We sell remote control animals to families with children from five years up.
For next season we need a remote control chameleon robot that drives about and catches bait with its tongue.

1. Volume is 150,000 a year. It is a cheap toy, and cost counts in every choice after safety.
2. With the tongue in, it stays within 300 x 115 x 155 mm (length, width, height) and weighs at most 550 g with its cells.
3. It must read as a live chameleon: legs, tail and eyes move, the head lifts for a catch, crest and back light up, and it makes sounds.
4. It drives forward and back at 0.15 m/s or more and steers both ways, on hard floors and short carpet.
5. The tongue reaches at least 80 mm past the nose, takes a 2 g bait piece off the floor, and leaves it in the mouth. Out and back takes less than a second. The mouth holds four pieces.
6. It obeys our existing infrared handset, which sends at 38 kHz. The handset is not part of this job.
7. It runs on 6 V from four AA cells (IEC LR6, at most 14.5 x 50.5 mm), rated 7.2 W, for at least 30 minutes of play.
8. The cells are reached only with a tool, and whatever fastens them in can't get lost. Nothing small or harmful may come loose.
9. It survives 136 N pressed on its back, a child who holds or pulls the tongue or tail, and being pushed along by hand.
10. Use is indoors, warm and humid rooms included. It need not be splashproof.
11. We are an ordinary toy maker with assembly lines, decorating, plastics and light metalwork. Our trade suppliers cover castings, rubber, textiles, turned and pressed parts, wire goods, electronics, motors and fasteners.

**Design reasoning**

**What the brief turns into**

The hard cases are the reach, the 136 N on the back, and six visible movements at a toy's cost. I set the size at 271 x 102 x 138 mm and about 500 g with cells.

**Rolling under a walking animal**

1. *Hidden wheels, show legs.* Real walking loses on speed. A foot some 34 mm below its hip, rocking 10° each way, steps 2 x 34 x sin 10° = 12 mm. At two steps a second that is 0.024 m/s, against the 0.15 asked. So two 30 mm wheels run just inboard of the front legs, with a castor under the rump.

2. *Two drive motors.* One motor with a one-way clutch steers only in reverse. Two size 130 motors steer by their difference in speed. The train is 3 x 2.5 x 3 x 2.8 = 63:1, so 7,800 rpm becomes 124 rpm, or 0.19 m/s. Each wheel gets 1.3 mN m x 63 x 0.65 = 53 mN m. That is 3.5 N at the tread, 7 N for the pair, while the toy weighs 4.9 N. The tyres slip before the motors run out.

3. *Teeth.* The bridges limit each motor to 0.45 A, which gives 78 mN m at the wheel. On the output gear's 7 mm pitch radius that is 11 N. Over a 2.5 mm face at module 0.5, with a form factor of about 0.3, the root sees 30 MPa, under half of acetal's 65 MPa yield. Fatigue is to be tested.

4. *Axles.* A press on the middle of the back puts about 36 N on each wheel, 13.4 mm outside the axle's collar. At the front end of the lens it is 64 N, and off the centre line one wheel may take up to 128 N. On a 2 mm shaft 64 N gives 64 x 13.4 / 0.785 = 1,090 MPa, close to the strength of 23MnB4 hardened to HRC 37. So the axles are 3 mm of that steel, and even 128 N gives 128 x 13.4 / 2.65 = 650 MPa. At 3 mm they would clear the last gear but one by only 0.17 mm, which the play takes up. Their inner ends are therefore 2.6 mm, where 0.71 of the bending is left: 0.71 x 128 x 13.4 / 1.73 = 700 MPa. The model doesn't call for the hardening yet. The eye shaft stays at 2 mm, so its gear is a piece of its own. The axles' collars run in nylon covers with 0.25 mm of play, because nylon swells in humid rooms.

**Legs and tail for no extra motor**

5. *Legs.* An eccentric with 2.8 mm throw on each axle works a rod to the front hip's crank, and a coupling rod takes the rear leg along. The rod meets the pin's path at 37°, so the pin moves 2.8 / cos 37° = 3.5 mm. On a 19.5 mm crank that is about 10° each way.

6. *Tail.* A link from the right rear crank swings it sideways. A thin bow in the link gives when a hand forces the tail, up to the ends of the rump's slot at 19°.

**A long tongue in a short head**

7. *Scissor lattice.* The magnet must draw back over the caught discs, to about 42 mm inside the nose. A rigid rod would need 42 + 80 mm of stroke plus a guide, some 147 mm, while the neck lies 88 mm behind the nose. Five lattice cells turn 28 mm at the slider into 140 mm at the end pivot.

8. *Slope.* The tongue runs down at 17°. The magnet's centre at full reach lies 164 mm down the slope from the lattice's origin, which takes it 48 mm lower, nearly to the floor and 94 mm past the nose.

9. *Bait.* Each disc is 20 mm across, ABS with a steel core. As drawn it weighs 1.5 g; the 2 g asked needs a 1.3 mm core, not 0.8. A 6 x 1.5 mm magnet is moulded into the tip. As the tongue returns, the mouth plate's edge stops the disc and the magnet runs on, so the disc drops into the jaw.

**One motor for tongue, head and eyes**

10. *Shared train.* Two more motors would add 34 g and two more bridges and trains. One motor turns a cam gear at 135:1, 58 rpm. One cam lifts the head 10° off a fixed finger. The other pushes a roller on a bell crank, which drives the slider. The tongue is away for about 176° of the turn, so out and back takes 0.5 s. In the other half-turn the gear can rock freely, and at 60:28 the eyes roll a full turn with the tongue in.

11. *Spring home, cam out.* A spring draws the tongue in with an estimated 3.3 to 3.9 N at the slider. If a child pulls the tongue, the roller leaves the cam and the spring gives. If the tongue is blocked in mid-stroke, the limited motor pushes with 0.167 / 0.45 / 0.035 = 10.6 N at the slider. Less the spring and divided by five, that is 1.3 N at the tip.

12. *Torque.* The lever turns 0.45 as fast as the cam, so the spring asks 3.9 N x 35 mm x 0.45 = 61 mN m before friction. The train gives 1.3 x 135 x 0.65 = 114. With friction I estimate 85 greased and 111 dry.

**Cells, balance and wiring**

13. *Cells flat, across the body.* They fill 61 mm between wheels and castor, behind the axle, where they balance the head. Stacked two by two they would stand 29 mm high and run into the gearbox or its arms to the rear hips. Contact plates lie 53.2 mm apart. A 50.5 mm cell leaves its 7 mm spring 2.7 mm, so it presses with 4.3 x 1.5 = 6.5 N. Ribs beside each plus plate keep a reversed cell off it.

14. *Board.* It lies under the translucent back lens, so its lamps light the back and its infrared receiver sees out. Eight wires cross close to the neck's pivot with a slack loop. Only the three motor leads share a plug type, so no lead fits where it does harm.

**How the pieces are made at 150,000 a year**

- Shells, legs, tail and wheels: moulded ABS, mostly 1.3 to 1.6 mm thick with 0.6° of draft. Second locating pegs sit in slots, so shrinkage can't jam them.
- Gear cases: moulded PA6, tougher than ABS under running shafts.
- Gears, rods, slider and lattice: moulded acetal. It slides on steel with little grease.
- Tyres: moulded TPE, stretched on.
- Axles, eye shaft and lattice pins: headed wire, knurled at their press fits.
- Contacts and disc cores: stamped strip.
- Bought: motors, switches, speaker, cells' springs, magnet, dowels, rivets, screws, plugs.

**Order of assembly**

1. Fit door insert, contacts, ribbon, speaker, switch, tail lever and castor to the belly.
2. Build the drive gearbox with rods and hip cranks. Lower it in as one piece, then screw down the board.
3. Rivet the lattice. Build the head's gearbox, hang the lattice under it, and close the head's halves round it.
4. Slide the head on from the front, fix the hub caps, and plug in the leads.
5. Slide the back in under the nape and drive four screws from below.
6. Add wheels, legs, eyes, tail, cells and door.

The owner opens only the door. The glued tail lies over the back, so the body can't be opened for repair without breaking the tail off.

**Check against the brief**

1. Volume: the processes suit it; mould cavities and cycle times are still to be worked out. Cost: not costed, and due before release.
2. Size: met, 271 x 102 x 138 mm within 300 x 115 x 155. Mass: about 500 g against 550 by estimate; the pieces have yet to be added up.
3. Movements: met, by the cams and links above. Light and sound: the boards are drawn with no parts but sockets, so lamps, receiver and controller must still be laid out. While driving, the eyes roll to and fro, not endlessly one way.
4. Speed: met on 6 V, 0.19 m/s against 0.15. At 1.2 V a cell it nears 0.15, so it may need quicker gearing. Steering: met, though nothing measures the wheels, so it may drift off straight. Carpet: to be tested.
5. Reach: met, 94 mm against 80. Time: met, 0.5 s at rated speed against 1 s. Four discs: met, an 8 mm stack in a 9 mm pocket. Bait: not met as drawn, 1.5 g against 2 g, until its core is 1.3 mm thick. Pick-up and release: to be tested, since the lattice's droop sets the last gap to the disc.
6. Handset: the board is to carry a receiver for its 38 kHz. Range and commands are to be tested.
7. Supply: met. Three motors at 0.3 A, 0.1 A for the board and 0.2 A for the speaker make 1.2 A, 7.2 W. Stalled motors briefly draw more. Play time: estimated at 40 minutes, to be tested.
8. Door: met, with a captive screw, whose 2.5 mm thread can't drop through the door's 2.2 mm hole. Magnet and small parts: to be tested.
9. The 136 N: to be tested. Once their hardening is called for, the axles bear it by the sums above, at 700 MPa even if one wheel takes the whole 128 N, against a yield near 1,000 MPa at HRC 37. What the nylon covers and the shells bear is not worked out, and must be before release. Pulled tongue and tail, fingers in the lattice, and pushing by hand: to be tested.
10. Humid rooms: allowed for in the axles' play, to be tested.
11. Making: met. Moulding and assembly are in-house, the rest is in the suppliers' trades.

The trade-offs I accept, and what stays open:
- A dry cam leaves almost no torque in hand, so its grease matters. By estimate it takes 111 of 114 mN m, so the friction has to be measured.
- One jam in the head stops tongue, head and eyes together.
- The legs have no spring. Holding one can load its rod with 78 / 2.8 = 28 N or more until the driver lets go. The rod needs a bow like the tail link's.
- The shells are not sealed.

design.py (build123d, millimetres) builds the pieces and their assembly, and ends with product, the parts list, where each made piece names the folder of its shop programs. Its other words: bodies: what moves as one, the first standing still; joins: how the copies of a body hold; joints: a tree, each at 0 in the pose drawn; loops: pins that close a linkage; couples: gears, screws, belts and cables; followers: pushed along until they touch; rolls: how it runs on the floor; springs: their two ends; cables: drawn only; order: each copy with the way it comes from, and how far; show: about six seconds of the product at work; along: threaded on before the wire is fixed; yearly: how many are made in a year; spec: the ratings, loads, sizes and flows of such a product; drives: what moves each axis; tools: tool points with their payload. Part 1 of 4:

FILE: design.py
"""Robo Chameleon: an infrared toy that drives, rocks its legs, wags its tail, rolls its eyes and catches steel discs with a scissor tongue.
x runs back from the nose, z up from the floor, +y is the right flank. Places in the side view are (x, z), places in plan (x, y)."""

import math
from bisect import bisect
from functools import cache

from build123d import *


def polar(start, length, angle):
    return start[0] + length * math.cos(math.radians(angle)), start[1] + length * math.sin(math.radians(angle))


def turned(point, about, angle):
    """The point swung anticlockwise about another."""
    return polar(about, math.dist(point, about), bearing(about, point) + angle)


def bearing(start, end):
    return math.degrees(math.atan2(end[1] - start[1], end[0] - start[0]))


def ease(x, start, end):
    """Rises smoothly from 0 at start to 1 at end."""
    return (1 - math.cos(math.pi * min(max((x - start) / (end - start), 0), 1))) / 2


def glide(x, start, end, run_in, run_out):
    """Rises from 0 at start to 1 at end at a steady rate, with a parabola at each end."""
    ramp = lambda t, long: 0 if t < 0 else t * t / (2 * long) if t < long else t - long / 2
    return (ramp(x - start, run_in) - ramp(x - end + run_out, run_out)) / (end - start - (run_in + run_out) / 2)


# ---------------------------------------------------------------- mouldings, fits and screws
WALL, RIB, DRAFT = 1.6, 1.3, 0.6
SHUT_OFF = 3  # the lean of an edge along which the mould's halves shut on each other
COVE = 0.8  # the round in an inside corner
SLOT_PLAY = 0.3  # each way, where a second peg finds its hole whatever the shrinkage
PLAY, CLOSE_PLAY = 0.2, 0.1  # on the diameter of a moulded running fit; the closer one in linkages, where lost motion adds up
END_PLAY = 0.15
SHAFT, SHAFT_POINT, SHAFT_SEAT, SHAFT_PRESS = 2, 0.25, 2.05, 1.98  # a press seat lies on a knurl
SHAFT_COLLAR, LEAD_IN = 2.8, 0.3  # what is pressed on stops on a collar or on the floor of its seat
COLLAR_PLAY = 0.25  # the axle's collar still runs when the nylon cover has taken up water
SMALL_SCREW, SMALL_PILOT, SMALL_CLEAR, SMALL_BOSS = 2.3, 1.8, 2.5, 4.6
BIG_SCREW, BIG_PILOT, BIG_CLEAR, BIG_BOSS = 2.6, 2.0, 2.8, 5.2
SCREW_RECESS, SCREW_TOWER = 5.3, 7.9

# ---------------------------------------------------------------- skins
# Rows: x, half width, bottom, top, fullness below, fullness above (2 is an ellipse), height of the widest line (the seam if left off)
TRUNK = [(5, 0, 41, 41, 2, 2), (11, 17, 27, 48, 2.1, 2), (23, 27.5, 17, 56, 2.2, 2), (44, 33, 12, 66, 2.2, 2), (64, 33, 16, 74, 2.1, 2), (84, 31.5, 22, 80, 2, 2.1),
         (102, 32.5, 14, 81, 2.5, 2.2), (118, 38.5, 9, 75, 2.8, 2.4), (135, 42, 8, 79, 3, 2.5), (156, 43.5, 7.5, 84, 3, 2.5), (179, 41.5, 8, 79, 3, 2.5),
         (200, 34, 12, 65.5, 2.8, 2.5), (213, 24.5, 19, 50.5, 2.5, 2.4), (221, 0, 34, 34, 2.2, 2.2)]
HEAD = [(0, 0, 56, 56, 2, 2, 56), (10, 22.5, 30, 87, 2, 2, 56), (23, 32, 23, 101.5, 2, 2, 56), (40, 37.5, 20, 112, 2, 2.05, 56), (60, 39, 19, 117.5, 2, 2.15, 58),
        (85, 37, 22, 119, 2, 2.4, 64), (115, 31, 34, 115, 2, 2.5, 73), (160, 0, 85, 85, 2, 2.5, 85)]
CREST = [(35, 0, 0, 107.6, 2, 2, 107.6), (43, 6, 0, 117, 2, 2, 108.6), (57, 10, 0, 127, 2, 2.1, 110.3), (78, 12, 0, 135.5, 2, 2.3, 111), (99, 10.5, 0, 138, 2, 2.4, 111),
         (110, 7, 0, 132, 2, 2.3, 111.6), (115, 0, 0, 112, 2, 2, 112)]
THIGH = [(-15.5, 0, 0, 0, 2, 2.6, 0), (-10, 11.5, 0, 11.5, 2, 3, 0), (0, 15, 0, 13.3, 2, 3.2, 0), (14, 13, 0, 13, 2, 3, 0), (24, 9, 0, 11, 2, 2.6, 0), (29, 0, 0, 0, 2, 2.4, 0)]
TOE = [(-4, 0, 0, 0, 2, 2.6, 0), (0, 4.6, 0, 7.5, 2, 2.8, 0), (8, 5.6, 0, 10, 2, 3, 0), (16, 6.6, 0, 12.1, 2, 3, 0), (21.5, 5, 0, 10.6, 2, 3, 0), (24.3, 0, 0, 0, 2, 2.6, 0)]
FLANK = [(-50, 0, 0, 0, 3.4, 2.6, 0), (-30, 28, -24, 35, 3.4, 2.6, 0), (-15, 38.4, -28, 45, 3.4, 2.6, 0), (0, 42, -29, 50, 3.4, 2.6, 0), (16, 44.2, -29, 54, 3.4, 2.6, 0),
         (35, 44.5, -29, 54, 3.4, 2.6, 0), (90, 0, 0, 0, 3.4, 2.6, 0)]  # the room that a rocking leg leaves for the body, about its hip
BUMPS = [(116, 133, 7.5, 70, 75, 12), (129, 162, 8.7, 73, 79, 13), (155, 185, 7.7, 78, 71, 12.5), (178, 202, 6.6, 73, 60, 12)]  # spine: from, to, half width, feet, rise
SEAM_JAW, SEAM_BODY, SEAM_GAP, LIP_GAP = 41, 34, 0.1, 0.3
NECK = (88, 50)
LENS_EDGE = [(115, 0), (115.8, 4.5), (117.3, 10), (118.3, 18), (121.6, 26), (128, 29), (137.5, 25), (146.5, 31.5), (157, 37), (167, 33), (176.5, 24), (185, 28), (193, 23), (198, 14.5),
             (200.3, 6.5), (202.2, 3.2), (202.8, 0)]
LENS_WALL = 1.4
RIM_LAND, RIM_LAND_D = (158, 70.9), 15  # blunts the window's rim where the flank is steepest
LENS_SCREWS, LENS_SEAT, LENS_WEB = [(137.5, 29.3), (176.5, 28.3)], 61.5, 3.6
LENS_BRACE, LENS_BRACE_FOOT, LENS_BRACE_LEAN = 0.9, 1.2, 20  # a gusset inside each web bears a hand on the toy's back: thickness and depth at its foot, and its lean
LENS_GATE = polar(LENS_SCREWS[1], 3.6, 90)  # one tab runs on past its screw and takes the gate
HOOD_FRONT, HOOD_NOTCHES = 99, [(104, 13), (110.5, 9.9)]  # end and half width; the first stops the head's gearbox
HOOD_APRON, HOOD_RIB = 55, (112.6, 62)  # lower edge of the front wall; place and lower edge of the rib behind the notches
MOUTH_CORNER, MOUTH_FLOOR, LIP_RISE = 22.5, 31, 1.4

# ---------------------------------------------------------------- head shell and eyes
HEAD_TILT = 10
HEAD_BACK = [(99, 63), (104.5, 78), (111, 95), (114.5, 108), (115.5, 124)]  # the open rear edge
NAPE, NAPE_ARCH = ((97.3, 64), (115.7, 118)), (37, 35.5)  # the wall behind the gearbox, and its arch over the neck
HEAD_SCREWS = [(36, 103.4), (108, 107.4)]
HEAD_PEGS = [(17, 62), (92, 86)]  # carry the gearbox, the first in a round hole and the second in a slot
CREST_TABS, CREST_FOOT, CREST_WALL = (68, 94), 111, 1.3
NOSTRIL, NOSTRIL_PIT = (11.5, 63), 1.4
EAR_D, EAR_IN, EAR_OUT = 35, 34.2, 37.6
NECK_DRUM_D, NECK_FACE, NECK_JOURNAL, NECK_KEY = 30, 33.6, 7.6, 4.6
CAP_TOE, CAP_FACE, CAP_SEAT = 6, 43, 38.5
EYE_CENTRE, EYE_TOE, EYE_RISE = Vector(48, 33.6, 80), 11, 18
EYE_WAY = Vector(-math.sin(math.radians(EYE_TOE)), math.cos(math.radians(EYE_TOE)), math.tan(math.radians(EYE_RISE))).normalized()
EYE_REACH = EYE_CENTRE.Y / EYE_WAY.Y  # from where the two eye axes cross to a ring
EYE_CROSS = EYE_CENTRE - EYE_WAY * EYE_REACH
EYE_CONE = math.degrees(math.acos(EYE_WAY.Y)) / 2
EYE_R, EYE_SUNK = 22, 4.9
EYE_JOURNAL, EYE_SHOULDER, EYE_SEAT, EYE_FOOT, EYE_BOSS = 7.4, 30.8, 39.6, 41, 4.7  # along the eye's axis
RING_D, RING_BORE, RING_LAND, RING_TICKS = 51.4, 44.6, EYE_REACH - 1.2, 60
SEAT_R, SEAT_CONE = 23.6, 27

# ---------------------------------------------------------------- gears and motors
MODULE, PRESSURE, SHIFT, BACKLASH = 0.5, 20, 0.25, 0.12  # shift and backlash in modules
PINION_Z, WHEEL_Z, CROWN_PINION_Z, OUTPUT_Z, CAM_Z, EYE_Z = 10, 30, 12, 28, 60, 20
WHEEL_FACE, STAGE, OUTPUT_LONG = 2, 2.5, 3.4  # each stage lies one step further from the motor's axis
CROWN_TEETH, CROWN_BACK, FIRST_WHEEL = (6.4, 8.3), -4.8, -1
LAST_WHEEL = FIRST_WHEEL + 2 * STAGE
CROWN_CONE = math.degrees(math.atan(WHEEL_Z / PINION_Z))
EYE_TEETH, EYE_SHAFT_END = (26, 29.3), 28.2
MOTOR_D, MOTOR_FLATS, MOTOR_LONG, MOTOR_NOSE, MOTOR_SHAFT = 20, 15, 25, 6, 9.5  # size 130
MOTOR_FACE = 13.5  # from the crown gear's shaft
MOTOR_RPM, MOTOR_NM, MOTOR_PEAK_NM, TRAIN_YIELD = 7800, 0.0013, 0.0019, 0.65  # on the 5.2 V that reach it; at 0.3 A, and at the bridge's limit of 0.45 A


def apart(*teeth):
    return MODULE * sum(teeth) / 2


# ---------------------------------------------------------------- wheels and their gearbox
WHEEL_D, WHEEL_WIDE, WHEEL_IN, WHEEL_TREADS, TYRE = 30, 8, 27, 48, 2.5
SPOKES, SPOKE, SPOKE_FILLET = 5, 1.25, 0.7
AXLE = (109, WHEEL_D / 2)
AXLE_IN, AXLE_END = 0.1, 32
AXLE_D, AXLE_PRESS, AXLE_COLLAR_D, AXLE_JOURNAL = 3, 2.98, 3.8, 2.6  # the inner end is thinner, to clear the last gear but one
WELL_R, WELL_IN, CHEST_R = 16, 26, 11.2
DRIVE_THIRD = polar(AXLE, apart(PINION_Z, OUTPUT_Z), 80)  # gear shafts
DRIVE_SECOND = polar(DRIVE_THIRD, apart(PINION_Z, WHEEL_Z), 65)
DRIVE_FIRST = polar(DRIVE_SECOND, apart(CROWN_PINION_Z, WHEEL_Z), 45)
DRIVE_WEB, DRIVE_WALL = 0.8, 1.5
DRIVE_MOTOR = DRIVE_WEB + MOTOR_FLATS / 2 + 0.05
DRIVE_IN = DRIVE_MOTOR + MOTOR_FLATS / 2 + 0.05
DRIVE_OUT = DRIVE_IN + DRIVE_WALL
DRIVE_SCREWS = [(104, 37.6), (132.4, 49.2), (164.4, 31.6)]
DRIVE_MOUNT, DRIVE_SEAT = (128.6, 26), 19.5
DRIVE_PIN = 32
DRIVE_ARM = (32.6, 40.2)  # reaches back to the rear hip; the motor's lead passes under it, and the tail link can lie on it

# ---------------------------------------------------------------- legs, tail and castor
HIPS = [(127.5, SEAM_BODY), (187, SEAM_BODY)]
LEG_BASE, LEG_WALL = 37, 1.4
LEG_LIMBS = [(THIGH, (0, 0), -112), (TOE, (-11, -18), 183), (TOE, (-6, -16.5), -19)]  # rows, root and heading about the hip
HIP_JOURNAL, HIP_SQUARE, HIP_RIB, HIP_END = 7, 4.9, 31, 43
HIP_BORE, HIP_STUB = 4.4, 33  # each crank runs on a stub of the gearbox's cover
CRANK_R, CRANK_ANGLE, CRANK_PIN, CRANK_IN = 19.5, 135, 4.6, 22.1
CRANK_PINS = [polar(hip, CRANK_R, CRANK_ANGLE) for hip in HIPS]
THROW, ECCENTRIC_D, ROD = 2.8, 10.4, 2
ROD_IN, ROD_OUT, PIN_END = 17.7, 19.9, 17.6
AXLE_COLLAR = (DRIVE_MOTOR + LAST_WHEEL + OUTPUT_LONG, PIN_END)
THROW_ANGLE = bearing(AXLE, CRANK_PINS[0]) - 90
RUMP = (208.5, 0)  # tail and castor turn about it
CURL = (236, 66)
CURL_RADII = [43.5, 34.5, 28.5, 27.5, 23, 18, 14.5, 14, 11.5, 8.6, 7, 6, 4.6, 3, 1.8, 1]  # outer edge at each quarter turn, from below
CURL_THICK = [(-130, 10.3), (0, 8.7), (180, 6.8), (500, 6.2), (900, 5.6)]
TAIL_LOW, TAIL_HIGH, TAIL_ROOT, TAIL_WALL, TAIL_SLOT = 23.8, 38.5, 10.4, 1.4, 14.7
TAIL_PEGS, TAIL_PEG, TAIL_PEG_LONG, TAIL_BOSS = [(226, 31), (262, 66), (236, 87.3), (214.8, 66)], 1.8, 2.8, 3.7  # the first in a round hole, the others in slots
TAIL_FLOOR, TAIL_POST, TAIL_POST_TOP, TAIL_SQUARE, TAIL_ARM, TAIL_LINK_Z = 23.4, 7.1, 40.5, 9.4, 9, 43.2
TAIL_PIVOT, TAIL_PIVOT_Z, TAIL_PIVOT_PLAY = 7.7, (41.6, 44.6), 0.6  # hangs from the back, and bears only when the tail is forced
LINK_PIN, LINK_PIN_LONG, LINK_PIN_HEAD, LINK_PIN_THREAD, TAIL_LINK_THICK = 3, 2.2, 5, 5, 1.8  # a shoulder screw
SAVER_X, SAVER_R, SAVER_Y, SAVER_THICK, SAVER_HIGH = 193, 2.6, -1, 1.4, 4  # the tail link's spring bow
CASTOR_D, CASTOR_WIDE, CASTOR_TRAIL, CASTOR_STEM, CASTOR_TYRE, CASTOR_TREADS, CASTOR_SPAN = 18, 5, 3.5, 4.9, 2, 30, 10
CASTOR_WELL_R, CASTOR_ROOF = 13.2, 21

# ---------------------------------------------------------------- belly fittings
CELL_D, CELL_LONG, CELL_Z = 14.3, 50.3, 20  # AA, IEC LR6
CELLS = [140 + 14.8 * k for k in range(4)]
BOX_X, BOX_SIDE, BOX_ROOF = (132.5, 193.6), 26.85, 27.5
BOX_TOP = BOX_ROOF + WALL
DOOR_SCREW, DOOR_SEAT, DOOR_TABS, DOOR_TAB_Z, DOOR_RIB_TOP = (127, 0), 11.4, 15, 14.2, 12.7
DOOR_LUG, DOOR_BLEND, DOOR_SCOOP = 9, 2.5, 2  # the scoop lets a fingernail under the lug
DOOR_LABEL, DOOR_LABEL_WIDE, DOOR_LABEL_DEEP = (146, 184), 26, 0.25
DOOR_THREAD, DOOR_PITCH, DOOR_NECK, DOOR_HOLE = 2.5, 0.45, 1.8, 2.2  # the screw cuts through the door's hole once, and then hangs in it by its neck
DOOR_HEAD, DOOR_SCREW_LONG, DOOR_THREAD_LONG, INSERT_D, INSERT_LONG = DOOR_SEAT - 1.3, 8, 3, 3.5, 4
INSERT_FOOT = DOOR_SEAT + DOOR_THREAD_LONG  # sunk so far that the loose screw has room under it
STRIP, CONTACT_FOOT, CONTACT_TAB, CONTACT_BARB, LUG_ASIDE, LUG_TOP = 0.25, 14.3, 3, 0.25, 3.5, 32
MINUS_PAD, PLUS_PAD, COIL_D, COIL_TOP, COIL_WIRE, COIL_FREE = 10, 5.8, 8, 5, 0.6, 7
COIL_FITTED = 2 * (BOX_SIDE - STRIP) - CELL_LONG
GUARD_GAP, GUARD_WIDE, GUARD_SLOT, GUARD_PROUD, GUARD_FOOT = 6.2, 1.2, 1.6, 0.75, 16.8  # ribs beside each plus contact let only a cell's pip reach it
RIBBON_Y, RIBBON_WIDE, RIBBON_THICK = 3.5, 5, 0.15  # pulls the cells out
BODY_SCREWS, BODY_SEAT = [(142.5, 34), (203, 21)], 33.2  # the front pair lies behind the legs' toes, where a driver gets past wheels and hips
SWITCH_AT, SWITCH_SIZE, SWITCH_TRAVEL = (157, 33.6, 31.6), (15, 6.4, 6), 4
SWITCH_SCREW = (SWITCH_AT[0] + 10.4, SWITCH_AT[1])
BOARD_X, BOARD_SIDE, BOARD_Z, BOARD_THICK = (138, 186), 28.5, 55, 1.6
BOARD_SCREWS = [(146, 25.2), (181, 9)]
SERIES = {"EH": (2.5, 8.2, 4.2, 5, 4.5), "PH": (2, 7.6, 4.8, 3.9, 4.85), "ZH": (1.5, 6, 3.7, 4.5, 3.2)}  # JST, side entry: pitch, length, height, width beyond the poles, depth of the mouth
# Mouth, heading, series and poles. Only the three motors share a plug, so no lead fits a socket where it would do harm
SOCKETS = {"speaker": ((141, 14), 180, "ZH", 2), "crest": ((141, 4), 180, "PH", 4), "home": ((141, -6), 180, "ZH", 3), "head motor": ((141, -14), 180, "PH", 2),
           "switch": ((156, 26), 90, "PH", 3), "right motor": ((164.5, 26), 90, "PH", 2), "battery": ((156, -26), 270, "EH", 2), "left motor": ((164.5, -26), 270, "PH", 2)}
SPEAKER_AT, SPEAKER_D, SPEAKER_Z = (79, 0), 27, 30.5
POCKET_BACK, POCKET_FLOOR = 61, 22
DISC_D, DISC_THICK, DISC_CORE, DISC_STEEL = 20, 2, 14, 0.8
DISCS = [(31.5, 1), (32.5, -1.5), (31, 1.5), (30, -1)]

# ---------------------------------------------------------------- tongue: u runs back along it, v stands up from it
TONGUE_ORIGIN, TONGUE_SLOPE, POST_U = (62.5, 54.9), 17, 15  # the lattice hangs on a fixed pin at POST_U
LINK, LINK_THICK, LINK_EYE, LINK_WIDE, LINK_EDGE, LINK_FLOAT = 36, 2.2, 5.5, 4, 0.4, 0.05
LATTICE_CELLS, CELL_IN, CELL_OUT, CELL_PULLED = 5, 6, 34, 35.5  # a hand can draw it on until the links lie almost straight and their eyes meet
STROKE, FULL_STROKE = CELL_OUT - CELL_IN, CELL_PULLED - CELL_IN
LINK_ANGLE = math.degrees(math.acos(CELL_IN / LINK))
RIVET, RIVET_SHANK, RIVET_HEAD, RIVET_SUNK = 2.4, 1.7, 3.7, 0.55  # one link runs on the shoulder, the other is set tight against it
LINK_BORE, LATTICE_PIN = RIVET + CLOSE_PLAY, 9
TIP_D, TIP_AHEAD, TIP_ANGLE, TIP_FLOOR, TIP_RAMP = 9.2, 9, 211, 1.5, 1.2
MAGNET_D, MAGNET_THICK = 6, 1.5
PLATE_TOP, PLATE_SIDE, PLATE_STOP, PLATE_SCREWS = -2.4, 22, -41.3, [(-20, 10), (4, 10)]
PALATE_V, PALATE_FRONT, SKIRT_U, SKIRT_FOOT, SKIRT_WING = (2.65, 3.95), -44, -2.6, (28, -17.5), (34.1, -8)  # these shut the jaw's pocket off from the works
SLIDER_V, SLIDER_U, SLIDER_PIN, FORK_Y = (3.95, 5.95), (-11, 24), 3, (3.6, 6.7)


def along_tongue(u, v):
    return polar(polar(TONGUE_ORIGIN, u, TONGUE_SLOPE), v, TONGUE_SLOPE + 90)


# ---------------------------------------------------------------- head gearbox
CASE_IN, CASE_OUT, CASE_MOTOR, CASE_MOTOR_ANGLE = 9.55, 11.05, -2, 235
EYE_SHAFT = (EYE_CROSS.X, EYE_CROSS.Z)
CAM_SHAFT = polar(EYE_SHAFT, apart(OUTPUT_Z, CAM_Z) - 0.2, 66)
CASE_THIRD = polar(CAM_SHAFT, apart(PINION_Z, CAM_Z), 195)
CASE_SECOND = polar(CASE_THIRD, apart(PINION_Z, WHEEL_Z), 88)
CASE_FIRST = polar(CASE_SECOND, apart(CROWN_PINION_Z, WHEEL_Z), 203)
CASE_PIN, GUIDE_TOP, GUIDE_DEEP, ROOF_END = 20, 7.3, 1.4, -24
CAM_GEAR_Y = CASE_MOTOR + LAST_WHEEL
EYE_COLLAR = (CAM_GEAR_Y + OUTPUT_LONG, CAM_GEAR_Y + OUTPUT_LONG + 1)

# The tongue's cam pushes a roller on the lever; a spring draws the tongue home against a stop, and gives if the tongue is pulled
LEVER_APART, LEVER_BEARING, LEVER_LONG, LEVER_Y, LEVER_HUB, LEVER_PIN_SHIFT = 18.2, 62, 35, (7, 9.3), (5, -5), 0.8
LEVER_PIVOT = polar(CAM_SHAFT, LEVER_APART, LEVER_BEARING)
LEVER_LEAN = math.degrees(math.asin(STROKE / 2 / LEVER_LONG))  # each way from square to the slider
LEVER_SWING, LEVER_FULL = 2 * LEVER_LEAN, LEVER_LEAN + math.degrees(math.asin((FULL_STROKE - STROKE / 2) / LEVER_LONG))
LEVER_TIP = polar(LEVER_PIVOT, LEVER_LONG, TONGUE_SLOPE - 90 + LEVER_LEAN)
SLIDER_FORK = math.dist(TONGUE_ORIGIN, LEVER_TIP) * math.cos(math.radians(bearing(TONGUE_ORIGIN, LEVER_TIP) - TONGUE_SLOPE))
ROLLER_D, ROLLER_PIN, ROLLER_ARM, ROLLER_Y = 6, 3, 13, (4.65, 6.85)
ROLLER_RECESS, ROLLER_SUNK = 4.8, 0.5  # hides the gate's scar
CATCH_BASE, CATCH_GAP, CATCH_HIGH = 4.2, 0.4, 2.25  # at home the roller stands off the base circle, and for half a turn only the eyes move
CATCH_RISE, CATCH_FALL = (-10, 122, 36, 10), (134, 192, 20, 16)  # cam angles, anticlockwise: from, to, run-in, run-out
CATCH_POCKET = [(4.6, 0, 1.8), (7, -22, 1.2), (10, 3, 2.4), (11.8, 27, 1)]  # cores the lobe: distance, angle and radius of each corner
ROLLER_LOW, ROLLER_HOME = (math.degrees(math.acos((LEVER_APART**2 + ROLLER_ARM**2 - (CATCH_BASE + gap + ROLLER_D / 2) ** 2) / (2 * LEVER_APART * ROLLER_ARM))) for gap in (0, CATCH_GAP))
ROLLER_AT, ROLLER_REST = turned(polar(LEVER_PIVOT, -ROLLER_ARM, LEVER_BEARING), LEVER_PIVOT, -ROLLER_HOME), polar(CAM_SHAFT, 17.4, 105)
LEVER_GUSSET = polar(LEVER_PIVOT, 6, bearing(LEVER_PIVOT, ROLLER_AT))
SPRING_D, SPRING_WIRE, SPRING_COILS, SPRING_FREE, SPRING_Y, SPRING_STUD, SPRING_POST = 6, 0.7, 22, 17, 14.7, 4, (88, 77)
STUD_RIBS, STUD_RIB_HIGH = [(SPRING_POST, (101.2, 88.8)), ((90.4, 79), (80.5, 101.5)), ((88, 76), (65.2, 66.4))], 3  # lead the stud's load to three screws, clear of the spring and of the head's boss
SPRING_FITTED, HOOK_Y = math.dist(ROLLER_AT, SPRING_POST) - SPRING_STUD, SPRING_Y + SPRING_WIRE / 2 + 0.2

LIFT_BASE, LIFT_NOSE, LIFT_TOP, CAM_HIGH = 5.5, 2.6, 68, 3  # the head is down again as the tongue comes to its full reach
LIFT = turned(CAM_SHAFT, NECK, -HEAD_TILT)[1] - CAM_SHAFT[1]
FINGER_TOP, FINGER_WIDE = CAM_SHAFT[1] - LIFT_BASE, 2.6  # the lift cam stands on a finger of the wheels' gearbox
FINGER = [(58.2, FINGER_TOP - 1.2, 1.2), (80, 66, -9), (106, 39, 1), (113, 46, 1), (101, 69, 7), (78, FINGER_TOP - 10, 10)]
HOME_U, HOME_V, HOME_TRAVEL, HOME_PROUD, HOME_SIZE = 14.6, 11, 1.4, 0.6, (4, 6, 4)  # the slider presses the switch when the tongue is in
HOME_AT, HOME_Y, HOME_SCREW = along_tongue(HOME_U, HOME_V), HOME_SIZE[2] / 2 - CASE_IN, along_tongue(HOME_U + 2, HOME_V + 5.5)
LAMP_HOLE, WIRE_D = (81, 97.5), 1
TIE_AT, TIE_BAND, TIE_THICK, TIE_SPAN = (85, 77), 2.5, 1, 4.6  # holds the eight leads on the case
LAMP_PADS = [(88, 0.6 - 2.6 * k) for k in range(4)]
LAMP_X, LAMP_Z, LAMP_THICK, LAMP_TONGUE = (86, 102), 106.4, 1, 8


def along_motor(length, across):
    return polar(polar(CASE_FIRST, length, CASE_MOTOR_ANGLE), across, CASE_MOTOR_ANGLE - 90)


CASE_SCREWS = [along_motor(MOTOR_FACE + MOTOR_LONG + 2.6, -7.8), along_tongue(-17, 16.8), (81, 105.6), (102.4, 92.5)]


# ================================================================ drafted features
ADD, CUT, CLIP = Mode.ADD, Mode.SUBTRACT, Mode.INTERSECT
SIDES = (1, -1)
Y, Z = (0, 1, 0), (0, 0, 1)


def spot(axis, at, level):
    """A place of the side view ("y") or of the plan ("z"), at that level along the axis."""
    return Vector(at[0], level, at[1]) if axis == "y" else Vector(at[0], at[1], level)


def peg(axis, at, d, root, tip, draft=DRAFT):
    """A boss that is d across at its root, or a hole that is d across at its mouth."""
    start, end = spot(axis, at, root), spot(axis, at, tip)
    plane, long = Plane(start, z_dir=end - start), abs(tip - root)
    return Solid.make_cone(d / 2, d / 2 - long * math.tan(math.radians(draft)), long, plane) if draft else Solid.make_cylinder(d / 2, long, plane)


def pin(axis, at, d, root, tip):
    return peg(axis, at, d, root, tip, 0)


def pilot(axis, at, mouth, bottom, d=SMALL_PILOT):
    """The cored hole for a thread-forming screw."""
    return peg(axis, at, d + 0.08, mouth, bottom)


def lean(root, tip):
    """What a diameter loses by its draft."""
    return 2 * abs(tip - root) * math.tan(math.radians(DRAFT))


def outline(axis, corners, level, grow=0.0):
    """Lines and arcs anticlockwise round corners (a, b, radius of an arc about that centre); a negative radius is a hollow corner."""
    corners = [((a, b), r + grow) for a, b, r in corners]
    pairs = list(zip(corners, corners[1:] + corners[:1]))
    normals = [bearing(p, q) - math.degrees(math.acos((r - s) / math.dist(p, q))) for (p, r), (q, s) in pairs]
    edges = []
    for k, ((p, r), (q, s)) in enumerate(pairs):
        come, go = normals[k - 1], normals[k]
        sweep = (go - come) % 360 if r > 0 else -((come - go) % 360)
        edges.append(Edge.make_three_point_arc(*(spot(axis, polar(p, r, come + sweep * f), level) for f in (0, 0.5, 1))))
        edges.append(Edge.make_line(spot(axis, polar(p, r, go), level), spot(axis, polar(q, s, go), level)))
    return Wire(edges)


def prism(axis, corners, root, tip, draft=DRAFT, grow=0.0):
    """A rib or pad that tapers from its root, or a pocket that tapers from its mouth."""
    first = outline(axis, corners, root, grow)
    if not draft:
        return Solid.extrude(Face(first), spot(axis, (0, 0), tip - root))
    return Solid.make_loft([first, outline(axis, corners, tip, grow - abs(tip - root) * math.tan(math.radians(draft)))], ruled=True)


def rect(a, b, r=0.4):
    (a0, a1), (b0, b1) = sorted(a), sorted(b)
    return [(a0 + r, b0 + r, r), (a1 - r, b0 + r, r), (a1 - r, b1 - r, r), (a0 + r, b1 - r, r)]


def about(centre, size):
    return centre - size / 2, centre + size / 2


def bar(start, end, wide):
    return [(*start, wide / 2), (*end, wide / 2)]


def peg_seats(axis, pegs, d, root, tip, draft=DRAFT):
    """Bosses or holes for a set of pegs: the first is round, and the others are drawn out toward it."""
    slots = [bar(*(polar(at, way * SLOT_PLAY, bearing(at, pegs[0])) for way in SIDES), d) for at in pegs[1:]]
    return [peg(axis, pegs[0], d, root, tip, draft), *(prism(axis, corners, root, tip, draft) for corners in slots)]


def notch(x, y, floor, top, r=0.4):
    """A gap that is x by y at its floor, and widens from there as a shut-off must."""
    return prism("z", rect(x, y, r), floor, top, -SHUT_OFF)


def cove(start, end, floor, wall):
    """The round that fills a straight inside corner; floor and wall are the ways in which the two faces run from it."""
    start, floor, wall = Vector(start), Vector(floor), Vector(wall)
    at = lambda a, b: start + floor * a + wall * b
    arc = Edge.make_three_point_arc(at(COVE, 0), at(COVE * (1 - math.sqrt(0.5)), COVE * (1 - math.sqrt(0.5))), at(0, COVE))
    buried = [at(0, COVE), at(-0.3, COVE), at(-0.3, -0.3), at(COVE, -0.3), at(COVE, 0)]
    return Solid.extrude(Face(Wire([arc, *(Edge.make_line(p, q) for p, q in zip(buried, buried[1:]))])), Vector(end) - start)


def roots(builder):
    """The curved edges in which the last walls have met a skin."""
    return builder.edges(Select.NEW).filter_by(GeomType.LINE, reverse=True)


def brick(x, y, z):
    (x0, x1), (y0, y1), (z0, z1) = sorted(x), sorted(y), sorted(z)
    return Solid.make_box(x1 - x0, y1 - y0, z1 - z0, Plane((x0, y0, z0)))


def lathe(profile):
    """The solid swept about z by a profile of (radius, z)."""
    return Solid.revolve(Face(Wire.make_polygon([(r, 0, z) for r, z in profile])), 360, Axis.Z)


def press_seat(mouth, bottom, d=SHAFT_PRESS):
    """The hole along z for a knurled shaft, with a lead-in at its mouth."""
    return lathe([(0, mouth), (d / 2 + LEAD_IN, mouth), (d / 2, mouth + math.copysign(LEAD_IN, bottom - mouth)), (d / 2, bottom), (0, bottom)])


def strip(u, v, r=0.2):
    """Corners in the side view of a rectangle that lies along the tongue."""
    return [(*along_tongue(a, b), r) for a, b, r in rect(u, v, r)]


def both(*shapes):
    """Features of the right flank, and their mirror images on the left."""
    return [*shapes, *(shape.mirror(Plane.XZ) for shape in shapes)]


def paired(places):
    return [(x, y * side) for x, y in places for side in SIDES]


# ================================================================ sculpted skins
def through(knots, values):
    """The natural cubic spline through the values, as a function."""
    n, steps = len(knots), [b - a for a, b in zip(knots, knots[1:])]
    rates = [(b - a) / h for a, b, h in zip(values, values[1:], steps)]
    bends = [0.0] * n
    for _ in range(40):
        for i in range(1, n - 1):
            bends[i] = (6 * (rates[i] - rates[i - 1]) - steps[i - 1] * bends[i - 1] - steps[i] * bends[i + 1]) / (2 * (steps[i - 1] + steps[i]))

    def value(u):
        i = min(max(bisect(knots, u) - 1, 0), n - 2)
        h, t = steps[i], (u - knots[i]) / steps[i]
        return values[i] + t * h * rates[i] + h * h / 6 * (((1 - t) ** 3 - 1 + t) * bends[i] + (t**3 - t) * bends[i + 1])

    return value


def seam(x):
    """Height of the belly's rim: level along the jaw, up to the neck, down to the hips."""
    return SEAM_JAW + (NECK[1] - SEAM_JAW) * ease(x, 42, 82) - (NECK[1] - SEAM_BODY) * ease(x, NECK[0], 124)


def superellipse(angle, fullness):
    c, s = math.cos(angle), math.sin(angle)
    r = (abs(c) ** fullness + abs(s) ** fullness) ** (-1 / fullness)
    return r * c, r * s


def surface(rows, half):
    """A point on the "upper", "lower" or right "side" half of a body: u runs from end to end, t round the section, both from 0 to pi."""
    x0, x1 = rows[0][0], rows[-1][0]
    knots = [math.acos(1 - 2 * (row[0] - x0) / (x1 - x0)) for row in rows]
    columns = [through(knots, column) for column in list(zip(*rows))[1:]]

    def point(u, t):
        x = x0 + (x1 - x0) * (1 - math.cos(u)) / 2
        width, bottom, top, full_below, full_above, *level = (column(u) for column in columns)
        mid = level[0] if level else seam(x)
        angle = {"upper": t, "lower": -t, "side": t - math.pi / 2}[half]
        above = half == "upper" or half == "side" and angle > 0
        across, up = superellipse(angle, full_above if above else full_below)
        y, z = width * across, (top - mid if above else mid - bottom) * up
        return Vector(x, y, mid + z * (1 - 0.014 * across)) if half == "side" else Vector(x, y * (1 - 0.022 * abs(up)), mid + z)  # leaning in from the parting

    return point


def section(points):
    return Wire([Edge.make_spline(points, parameters=list(range(len(points)))), Edge.make_line(points[-1], points[0])])


def skin(rows, half, inset=0.0, past=0.0, start=None, end=None, stations=20):
    """Half of a smooth body, lofted through its rows. inset: so far under the outer surface; past: so far beyond the parting; start, end: cut square there."""
    point, x0, x1 = surface(rows, half), rows[0][0], rows[-1][0]
    first, last = (tip if x is None else math.acos(1 - 2 * (x - x0) / (x1 - x0)) for x, tip in ((start, 0.05), (end, math.pi - 0.05)))
    beyond = {"upper": Vector(0, 0, -past), "lower": Vector(0, 0, past), "side": Vector(0, -past, 0)}[half]
    wires = []
    for i in range(stations):
        u, points = first + (last - first) * i / (stations - 1), []
        for k in range(17):
            t = math.pi * k / 16
            near = min(max(t, 0.01), math.pi - 0.01)
            normal = (point(u, near + 0.005) - point(u, near - 0.005)).cross(point(u + 0.005, near) - point(u - 0.005, near)).normalized()
            points.append(point(u, t) + normal * (inset if half == "lower" else -inset) + beyond * (1 - math.sin(t)))
        if i in (0, stations - 1):
            points = [Vector(points[4].X, p.Y, p.Z) for p in points]
        wires.append(section(points))
    return Solid.make_loft(wires)


def side_cut(line, closing, reach=70):
    """The prism across the product under or over a smooth line of the side view."""
    points, corners = [spot("y", p, -reach) for p in line], [spot("y", p, -reach) for p in closing]
    rim = [points[-1], *corners, points[0]]
    return Solid.extrude(Face(Wire([Edge.make_spline(points), *(Edge.make_line(p, q) for p, q in zip(rim, rim[1:]))])), (0, 2 * reach, 0))


def beyond_seam(lift, up):
    """All that lies above (up = 1) or below (up = -1) the seam, lifted by so much."""
    return side_cut([(x, seam(x) + lift) for x in range(-28, 256, 4)], [(252, 200 * up), (-28, 200 * up)], 90)


@cache
def belly_skin(inset):
    return skin(TRUNK, "lower", inset, past=0.5 + inset / 2, stations=40)


@cache
def back_skin(inset):
    return skin(TRUNK, "upper", inset, past=0.5 + inset / 2, start=HOOD_FRONT - 4 - inset, stations=26)


@cache
def head_skin(inset):
    return skin(HEAD, "side", inset, past=inset / 2, end=120 + inset, stations=26)


def shrunk(rows, inset):
    """The rows of a small dome, drawn in by so much all round and carried down past its foot."""
    middle, half = (rows[0][0] + rows[-1][0]) / 2, (rows[-1][0] - rows[0][0]) / 2
    return [(middle + (x - middle) * (1 - 1.2 * inset / half), wide and wide - inset, 0, top - inset if wide else top - abs(inset) / 2, below, above, level - abs(inset) / 2) for x, wide, _, top, below, above, level in rows]


@cache
def crest_skin(inset):
    return skin(shrunk(CREST, inset), "upper")


def bump_skins(inset):
    shape = ((0, 0, 0), (0.25, 0.72, 0.62), (0.62, 1, 0.95), (0.87, 0.78, 0.88), (1, 0, 0))  # along, width, rise
    tables = [[(x0 + inset + (x1 - x0 - 2 * inset) * f, (wide - inset) * w, 0, z0 - inset + (z1 - z0) * f + rise * h, 2, 2.2, z0 - inset + (z1 - z0) * f) for f, w, h in shape]
              for x0, x1, wide, z0, z1, rise in BUMPS]
    return [skin(rows, "upper", stations=12) for rows in tables]


def lens_window(grow):
    """The wavy outline of the back lens as a prism that narrows upward."""
    edge = [*LENS_EDGE, *((x, -y) for x, y in LENS_EDGE[-2:0:-1])]
    normals = [bearing(edge[k - 1], edge[(k + 1) % len(edge)]) + 90 for k in range(len(edge))]
    rings = [[spot("z", polar(p, grow + more, normal), z) for p, normal in zip(edge, normals)] for z, more in ((50, 0.3), (100, -0.4))]
    return Solid.make_loft([Wire([Edge.make_spline(ring, periodic=True, parameters=list(range(len(ring) + 1)))]) for ring in rings], ruled=True)


def leg_skins(inset):
    """Thigh and toes of the right front leg, about its hip."""
    return [Plane(spot("y", root, LEG_BASE - 1), spot("y", polar((0, 0), 1, heading), 0), (0, 1, 0)) * skin(shrunk(rows, inset), "upper", past=k / 8, stations=14) for k, (rows, root, heading) in enumerate(LEG_LIMBS)]


@cache
def flank_room():
    return skin(FLANK, "side", start=-30, end=35, stations=8)


def coil(inset, last):
    """The right half of the tail: a tube from the rump that winds in to the angle last."""
    radius, thick = through([90 * k - 90 for k in range(len(CURL_RADII))], CURL_RADII), through(*zip(*CURL_THICK))
    rungs = [((x, TAIL_LOW - drop), (x - back, TAIL_HIGH + lift), TAIL_ROOT, 3) for x, drop, back, lift in ((201.5 + inset, 0, 0, 0), (211, 0, 0, 0), (221, 0.4, 0.5, 0.3), (232, 1, 2.5, 2))]
    rungs += [(polar(CURL, radius(a) - 0.1, a), polar(CURL, radius(a + 360) + 0.1, a), thick(a), 2.5 + 0.4 * ease(a, 0, 360)) for a in range(-75, last, 20)]
    wires = []
    for k, (outer, inner, high, fullness) in enumerate(rungs):
        middle, across = (spot("y", outer, 0) + spot("y", inner, 0)) / 2, (spot("y", outer, 0) - spot("y", inner, 0)) / 2
        across *= 1 - inset / across.length
        out = Vector(0 if k else 0.03, 1, 0)  # the root's end has draft
        wires.append(section([middle + across * c * (1 - 0.02 * s) + out * ((high - inset * 0.7) * s - inset * 0.3) for c, s in (superellipse(math.pi * i / 10, fullness) for i in range(11))]))
    return Solid.make_loft(wires)


# ================================================================ gears
def flank(teeth, shift):
    """One side of an involute tooth from root to tip: radius in modules, and angle from the tooth's middle."""
    pressure = math.radians(PRESSURE)
    base, root, tip = teeth / 2 * math.cos(pressure), teeth / 2 - 1.25 + shift, teeth / 2 + 0.9 + shift
    involute = lambda a: math.tan(a) - a
    half = lambda r: (math.pi / 2 + 2 * shift * math.tan(pressure) - BACKLASH) / teeth + involute(pressure) - involute(math.acos(min(base / r, 1)))
    foot = max(base, root)
    return [(r, half(r)) for r in (*([root] if root < foot - 0.1 else []), foot, 0.55 * foot + 0.45 * tip, tip)]


def tooth(side, place):
    """The edges of one tooth; place turns a radius and an angle into a point."""
    up, down = [place(r, -a) for r, a in side], [place(r, a) for r, a in reversed(side)]
    edges = [Edge.make_three_point_arc(*up[-3:]), Edge.make_line(up[-1], down[0]), Edge.make_three_point_arc(*down[:3])]
    return [Edge.make_line(*up[:2]), *edges, Edge.make_line(*down[-2:])] if len(side) > 3 else edges


def toothed(teeth, edges):
    """The closed outline of so many teeth about z."""
    ring = [[edge.rotate(Axis.Z, 360 * k / teeth) for edge in edges] for k in range(teeth)]
    return Wire([edge for this, following in zip(ring, ring[1:] + ring[:1]) for edge in (*this, Edge.make_line(this[-1] @ 1, following[0] @ 0))])


def spur(teeth, shift):
    return Face(toothed(teeth, tooth(flank(teeth, shift), lambda r, a: Vector(MODULE * r * math.cos(a), MODULE * r * math.sin(a)))))


def bevel_ray(teeth, cone, r, a):
    """For a point of the equivalent spur tooth: the slope of its ray from the apex, and its angle about the axis."""
    cone = math.radians(cone)
    return math.tan(cone + math.atan((r - teeth / 2 / math.cos(cone)) * 2 * math.sin(cone) / teeth)), a / math.cos(cone)


def bevel(teeth, shift, cone, levels):
    """A slim bevel gear with its apex at the origin, between two levels of z."""
    def ring(z):
        def place(r, a):
            slope, angle = bevel_ray(teeth, cone, r, a)
            return Vector(z * slope * math.cos(angle), z * slope * math.sin(angle), z)
        return toothed(teeth, tooth(flank(teeth / math.cos(math.radians(cone)), shift), place))
    return Solid.make_loft([ring(z) for z in levels], ruled=True)


def crown_tooth():
    """One tooth of the flat bevel gear, on +x, standing on its web."""
    def end(x):
        def place(r, a):
            slope, angle = bevel_ray(WHEEL_Z, CROWN_CONE, r, a)
            return Vector(x, x * math.tan(angle), -x / slope / math.cos(angle))
        edges = tooth(flank(WHEEL_Z / math.cos(math.radians(CROWN_CONE)), -SHIFT), place)
        feet = [edges[-1] @ 1, *(Vector(p.X, p.Y * 1.04, CROWN_BACK + 0.6) for p in (edges[-1] @ 1, edges[0] @ 0)), edges[0] @ 0]
        return Wire([*edges, *(Edge.make_line(p, q) for p, q in zip(feet, feet[1:]))])
    return Solid.make_loft([end(x) for x in CROWN_TEETH], ruled=True)


def catch_cam():
    """Outline of the tongue's cam as points about its shaft (y is down): the path of the roller's centre, less its radius."""
    def centre(a):
        swing = (ROLLER_HOME + LEVER_SWING - ROLLER_LOW) * (glide(a, *CATCH_RISE) - glide(a, *CATCH_FALL))
        x, z = turned(turned(ROLLER_AT, LEVER_PIVOT, ROLLER_HOME - ROLLER_LOW - swing), CAM_SHAFT, -a)
        return x - CAM_SHAFT[0], CAM_SHAFT[1] - z
    angles = [*range(CATCH_RISE[0], CATCH_FALL[1] + 1, 2)]
    return [polar(centre(a), ROLLER_D / 2, bearing(centre(a - 0.01), centre(a + 0.01)) + 90) for a in angles]


# ================================================================ belly and back
def chest(inset):
    """The bulge under the wheels' gearbox and the two drums at the neck."""
    bulge = prism("y", [(*AXLE, CHEST_R), (AXLE[0] + 12, 22, CHEST_R), (AXLE[0] - 7, 32, CHEST_R)], inset - WELL_IN - 1.2, WELL_IN + 1.2 - inset, 0, -inset)
    drum = pin("y", NECK, NECK_DRUM_D - 2 * inset, -40, 40) & prism("z", rect(about(NECK[0], 50), about(0, 2 * NECK_FACE + 0.2), 3), NECK[1] + 10, NECK[1] - 20, grow=-inset)
    return [bulge, drum]


def wheel_well(grow):
    """The right one: an arch that opens downward and outward."""
    arch = prism("y", [(*AXLE, WELL_R), (AXLE[0], -20, WELL_R + 1)], WELL_IN - grow, 60, 0, grow)
    return arch.rotate(Axis(spot("y", AXLE, WELL_IN), (1, 0, 0)), -DRAFT)


def door_lug(longer=0):
    """Corners of the lug at the door's front edge, which blends into it."""
    x, y = BOX_X[0] + 0.15 - DOOR_BLEND, DOOR_LUG / 2 + DOOR_BLEND
    return [(DOOR_SCREW[0] - longer, 0, DOOR_LUG / 2), (x, -y, -DOOR_BLEND), (BOX_X[0] + 1, -y - 0.6, 0.4), (BOX_X[0] + 1, y + 0.6, 0.4), (x, y, -DOOR_BLEND)]


def belly_bays(grow):
    """The battery box and the castor's well."""
    return [prism("z", rect(BOX_X, about(0, 2 * BOX_SIDE), 0.6), BOX_ROOF + grow, 0, -DRAFT, grow),
            peg("z", RUMP, 2 * (CASTOR_WELL_R + grow), CASTOR_ROOF + grow / WALL * (TAIL_FLOOR - CASTOR_ROOF), 0, -DRAFT)]


def belly_seats(grow):
    """The recesses for the door's lug and for the screws."""
    lug = prism("z", bar((DOOR_SCREW[0] - DOOR_SCOOP, 0), (BOX_X[0] + 2, 0), 2 * DOOR_LUG - 5.4), DOOR_SEAT + grow, 0, -DRAFT) if grow else prism("z", door_lug(DOOR_SCOOP), DOOR_SEAT, 0, -DRAFT, 0.2)
    seats = [(at, BODY_SEAT) for at in BODY_SCREWS] + [(DRIVE_MOUNT, DRIVE_SEAT - WALL)]
    towers = [peg("z", at, SCREW_RECESS + grow * (SCREW_TOWER - SCREW_RECESS) / WALL, seat + grow, 0, -DRAFT) for at, seat in seats]
    return [lug, *both(*towers)]


def belly_recesses(grow):
    """What the belly shows from below."""
    return [*belly_bays(grow), *belly_seats(grow), *both(wheel_well(grow))]


def tail_slot(floor, top):
    """It is widest at the seam of belly and back."""
    half = TAIL_SLOT - abs(SEAM_BODY - floor) * math.tan(math.radians(SHUT_OFF))
    return notch((RUMP[0] + 0.2, 240), (-half, half), floor, top, 0.8)


def belly_notches():
    """What is cut down from the rim: mouth, tail slot, switch slot, and the slots for the axles and the door's tabs."""
    mouth = prism("y", [(-9, MOUTH_FLOOR + 2, 2), (MOUTH_CORNER - 8, MOUTH_FLOOR + 7, 7), (MOUTH_CORNER - 1, 55, 2), (-9, 55, 2)], -60, 60, 0)
    switch = notch(about(SWITCH_AT[0], SWITCH_TRAVEL + 4), (40.5, 47), SWITCH_AT[2] - 2.1, 40)
    axle = notch(about(AXLE[0], AXLE_D + 0.6), (WELL_IN - 2.4, AXLE_END - 0.5), AXLE[1] - AXLE_D / 2 - 0.4, 36)
    tab = notch((BOX_X[1] - 0.1, BOX_X[1] + 3.2), about(DOOR_TABS, 6.6), DOOR_TAB_Z - 0.1, BOX_TOP + 1, 0.2)
    return [mouth, tail_slot(TAIL_FLOOR + 0.1, 45), switch, *both(axle, tab)]


def hip_bores():
    return both(*(pin("y", hip, HIP_JOURNAL + 0.3, HIP_RIB - 1, 60) for hip in HIPS))


def neck_cores():
    """The right one: pilot and square seat for the hub cap, and the hollow of the tower under them."""
    return [pilot("y", NECK, NECK_FACE, NECK_FACE - 8, BIG_PILOT), prism("y", rect(about(NECK[0], NECK_KEY + 0.1), about(NECK[1], NECK_KEY + 0.1)), NECK_FACE + 1, NECK_FACE - 1.5, 0),
            prism("y", bar((NECK[0], NECK[1] - 5.6), (NECK[0], NECK[1] - 11), 3), NECK_FACE + 1, NECK_FACE - 7.4)]


def plus_side(k):
    """The flank toward which that cell's plus pole points."""
    return -(-1) ** k


def contact_places():
    """Tab and side of each bridge contact, then of the plus and the end contact."""
    return [*(((a + b) / 2, -plus_side(k)) for k, (a, b) in enumerate(zip(CELLS, CELLS[1:]))), (CELLS[0], -1), (CELLS[-1] - LUG_ASIDE, -1)]


def guards():
    """Two ribs on the box's wall at each plus pole."""
    return [prism("z", rect(about(x, GUARD_WIDE), (plus_side(k) * (BOX_SIDE - STRIP - GUARD_PROUD), plus_side(k) * (BOX_SIDE + 0.8)), 0.2), BOX_ROOF + 0.5, GUARD_FOOT, 0.5)
            for k, cell in enumerate(CELLS) for x in about(cell, GUARD_GAP + GUARD_WIDE)]

@cache
def make_belly():
    switch_x, switch_y, switch_z = (about(at, size) for at, size in zip(SWITCH_AT, SWITCH_SIZE))
    with BuildPart() as room:
        add([belly_skin(WALL), *chest(WALL)])
        add(both(wheel_well(WALL)), mode=CUT)
        fillet(room.edges(Select.NEW), COVE)
        add(belly_bays(WALL), mode=CUT)
        fillet([edge for edge in roots(room) if edge.center().Z < CASTOR_ROOF], COVE)
        add([prism("z", rect(about(POCKET_BACK, 1.9), (-40, 40)), 8, NECK[1] - 3),  # the pocket's wall rises to the rim
             *both(prism("z", rect((8, POCKET_BACK), about(5, 1.3)), 10, POCKET_FLOOR))], mode=CUT)  # the discs lie on these
        fillet([edge for edge in roots(room) if edge.length > 3], COVE)
        add(peg("z", SPEAKER_AT, SPEAKER_D + 3.2, 15, SPEAKER_Z + 2) - peg("z", SPEAKER_AT, SPEAKER_D - 2, SPEAKER_Z + 3, 14) - pin("z", SPEAKER_AT, SPEAKER_D + 0.1, SPEAKER_Z, 40)
            - prism("z", bar(SPEAKER_AT, (100, 0), 4.4), 40, SPEAKER_Z - 5.5), mode=CUT)  # the speaker's seat, notched for its lead
        fillet(roots(room), COVE)
        add(belly_seats(WALL), mode=CUT)
        ribs = [peg("z", DOOR_SCREW, 2 * INSERT_D, DOOR_SEAT + 1, INSERT_FOOT + INSERT_LONG + 2.4), prism("z", bar((DOOR_SCREW[0] + 3, 0), (BOX_X[0] - 1, 0), 2.4), DOOR_SEAT + 1, INSERT_FOOT + INSERT_LONG + 2)]
        ribs += both(*(prism("z", rect(about(hip[0], 12), (HIP_RIB - 0.2, HIP_RIB + 1.6)), 10, SEAM_BODY - 0.1) for hip in HIPS))
        ribs += both(prism("z", rect(about(NECK[0], 7.4), (NECK_FACE - 9.3, NECK_FACE - 6)), 25, NECK[1] - 14))  # feet of the neck's towers
        ribs += [prism("z", rect(about(x, 1.7), (BOX_SIDE + 1, switch_y[1])), 12, switch_z[0]) for x in about(SWITCH_AT[0], 9)]  # the switch's cradle
        ribs += [prism("z", rect(about(x, 1.7), (BOX_SIDE + 1, switch_y[1])), 12, switch_z[1] - 1) for x in about(SWITCH_AT[0], SWITCH_SIZE[0] + 1.5)]
        ribs += [prism("z", rect(about(x, 3), (BOX_SIDE + 1.1, switch_y[0] + 0.1)), 12, switch_z[1] - 1.5) for x in about(SWITCH_AT[0], SWITCH_SIZE[0] - 1.4)]
        add([*ribs, peg("z", SWITCH_SCREW, SMALL_BOSS, switch_z[1], 8, -DRAFT)], mode=CUT)
    with BuildPart() as belly:
        add([belly_skin(0), *chest(0)])
        add(room.part, mode=CUT)
        add(beyond_seam(0, 1), mode=CUT)
        add([peg("z", at, SCREW_TOWER - 0.1, BODY_SEAT + 0.4, BODY_SEAT + WALL + 1) - seat
             for at, seat in zip(paired(BODY_SCREWS), peg_seats("z", paired(BODY_SCREWS), BIG_BOSS + 0.1, BODY_SEAT + WALL, 40, 0))])  # pilots for the back
        add(both(prism("z", rect(about(NECK[0], 6.9), (NECK_FACE - 9, NECK_FACE + 0.15), 0.6), NECK[1] - 14.2, NECK[1] + 3.8) & chest(0.5)[1].fuse(brick((70, 105), (0, NECK_FACE), (NECK[1] - 3, 60)))))
        add([peg("z", at, SMALL_BOSS + 1, BOX_TOP - 0.5, BOARD_Z) for at in paired(BOARD_SCREWS)])
        add(belly_recesses(0), mode=CUT)
        runs = ((-18, RIBBON_Y - RIBBON_WIDE / 2 - 1), (RIBBON_Y + RIBBON_WIDE / 2 + 1, 18))
        add([prism("z", bar(((a + b) / 2, y0), ((a + b) / 2, y1), 1.2), BOX_ROOF + 0.5, BOX_ROOF - 3.5) for a, b in zip(CELLS, CELLS[1:]) for y0, y1 in runs])  # between the cells
        add(guards())
        add([cove((x, 0.6 - BOX_SIDE, BOX_ROOF), (x, BOX_SIDE - 0.6, BOX_ROOF), (way, 0, 0), (0, 0, -1)) for x, way in zip((BOX_X[0] - 0.02, BOX_X[1] + 0.02), SIDES)])
        add(prism("z", rect((CELLS[-1] + CELL_D / 2 + 0.2, BOX_X[1] + 0.8), about(0, 1.5)), BOX_ROOF + 0.5, DOOR_RIB_TOP + 0.05))  # stop for the last cell and the door
        add([*belly_notches(), *hip_bores(), *both(*neck_cores())], mode=CUT)
        add(peg("z", RUMP, TAIL_POST, TAIL_FLOOR - 0.5, TAIL_POST_TOP))  # the tail turns on it and the castor in it
        holes = [pin("z", at, BIG_CLEAR, BODY_SEAT - 1, 40) for at in paired(BODY_SCREWS)] + [pin("z", at, SMALL_CLEAR, 10, DRIVE_SEAT + 1) for at in paired([DRIVE_MOUNT])]
        holes += [pin("z", DOOR_SCREW, INSERT_D, DOOR_SEAT, INSERT_FOOT + INSERT_LONG), pin("z", DOOR_SCREW, INSERT_D + 0.3, DOOR_SEAT - 1, INSERT_FOOT), pin("z", DOOR_SCREW, BIG_CLEAR, DOOR_SEAT, INSERT_FOOT + INSERT_LONG + 1)]
        holes += [pilot("z", SWITCH_SCREW, switch_z[1] + 1, switch_z[1] - 14), peg("z", RUMP, CASTOR_STEM + PLAY + 0.02, CASTOR_ROOF - 1, 42)]
        holes += both(*(hole for x, y in BOARD_SCREWS for hole in (pilot("z", (x, y), BOARD_Z + 1, BOARD_Z - 7.2), peg("z", (x, y - 0.4), 2.8, BOX_ROOF - 0.1, BOARD_Z - 8.7))))
        holes += [brick(about(x, CONTACT_TAB + 0.2), (side * (BOX_SIDE - STRIP - 0.1), side * BOX_SIDE), (BOX_ROOF - 1, BOX_TOP + 1)) for x, side in contact_places()]
        add(holes, mode=CUT)
    return belly.part


def hood_front():
    return prism("z", rect((70, HOOD_FRONT), (-50, 50), 2), 30, 90)


def hood_notches():
    """Room for the head's gearbox, the tongue's lever and slider, and the lift finger."""
    return [prism("z", rect((80, end + 0.3), about(0, 2 * half + 0.6), 1), HOOD_APRON - 5, 90) for end, half in HOOD_NOTCHES]


def back_slot():
    return tail_slot(TAIL_HIGH + 1.2, 30)


@cache
def make_back():
    with BuildPart() as room:
        add(back_skin(WALL))
        add(both(*(peg("z", at, BIG_BOSS, BODY_SEAT + WALL, 75, -DRAFT) for at in BODY_SCREWS)), mode=CUT)
        add(both(*(peg("z", at, SMALL_BOSS, LENS_SEAT, 85, -DRAFT) for at in LENS_SCREWS)), mode=CUT)
        add(both(*(prism("z", rect(about(hip[0], 11), (HIP_RIB + 0.2, HIP_RIB + 0.2 + RIB)), SEAM_BODY + 0.2, 75, -DRAFT) for hip in HIPS)), mode=CUT)
        add([prism("z", rect(about(HOOD_RIB[0], RIB), (-36, 36)), HOOD_RIB[1], 85, -DRAFT), prism("z", rect((HOOD_FRONT - 2, HOOD_FRONT + 1.6), (-36, 36)), HOOD_APRON, 85, -DRAFT)], mode=CUT)
        add(peg("z", RUMP, TAIL_PIVOT, TAIL_PIVOT_Z[0], 65, -DRAFT) - peg("z", RUMP, TAIL_PIVOT - 2 * RIB, TAIL_PIVOT_Z[0], 66), mode=CUT)
    with BuildPart() as back:
        add(back_skin(0))
        add(room.part, mode=CUT)
        add([beyond_seam(SEAM_GAP, -1), lens_window(0.1), pin("y", RIM_LAND, RIM_LAND_D, -50, 50), hood_front(), *hood_notches()], mode=CUT)
        add([back_slot(), *hip_bores()], mode=CUT)
        add([pilot("z", at, BODY_SEAT, BODY_SEAT + 15, BIG_PILOT + 0.1) for at in paired(BODY_SCREWS)], mode=CUT)
        add([pilot("z", at, LENS_SEAT - 1, LENS_SEAT + 5.4) for at in paired(LENS_SCREWS)], mode=CUT)
    return back.part


def lens_webs():
    """The webs that hang from the lens's edge down to its tabs, each braced by a gusset up to the dome. The mould shuts off along their sides.."""
    low, high = LENS_SEAT - LENS_WALL + 0.3, 85
    web = lambda x, y, z: outline("z", rect(about(x, LENS_WEB + 2 * (z - low) * math.tan(math.radians(SHUT_OFF))), (y - 5.8 - lean(low, z) / 2, y - 4.2)), z)
    gusset = lambda x, y, z: outline("z", rect(about(x, LENS_BRACE + lean(low, z)), (y - 5.8 - LENS_BRACE_FOOT - (z - low) * math.tan(math.radians(LENS_BRACE_LEAN)), y - 4.9), 0.3), z)
    return both(*(Solid.make_loft([ring(x, y, low), ring(x, y, high)], ruled=True) for ring in (web, gusset) for x, y in LENS_SCREWS))


@cache
def make_back_lens():
    tab_low = LENS_SEAT - LENS_WALL
    with BuildPart() as inside:
        add([back_skin(LENS_WALL), *bump_skins(LENS_WALL)])
        add(lens_webs(), mode=CUT)
    with BuildPart() as lens:
        add([back_skin(0), *bump_skins(0)])
        add(inside.part, mode=CUT)
        add(both(*(prism("z", rect(about(x, 5.2), (y - 4.45, y + 5)), tab_low - 1, 85, -DRAFT) for x, y in LENS_SCREWS)), mode=CUT)
        add(lens_window(0), mode=CLIP)
        add(both(*(prism("z", [(x - 1.15, y - 5.2, 0.5), (x + 1.15, y - 5.2, 0.5), (x, y, 2.4)], tab_low, LENS_SEAT, 0) for x, y in LENS_SCREWS)))
        add(prism("z", bar(LENS_SCREWS[1], LENS_GATE, 3), tab_low, LENS_SEAT, 0))
        add(both(*(cove((x - 1.5, y - 4.22, LENS_SEAT - 0.02), (x + 1.5, y - 4.22, LENS_SEAT - 0.02), (0, 1, 0), Z) for x, y in LENS_SCREWS)))
        add([pin("z", at, SMALL_CLEAR, tab_low - 1, LENS_SEAT + 1) for at in paired(LENS_SCREWS)], mode=CUT)
    return lens.part


def door_outline():
    return prism("z", rect(BOX_X, about(0, 2 * BOX_SIDE), 0.6), 20, 0, -DRAFT, -0.15).fuse(prism("z", door_lug(), 20, 0, -DRAFT))
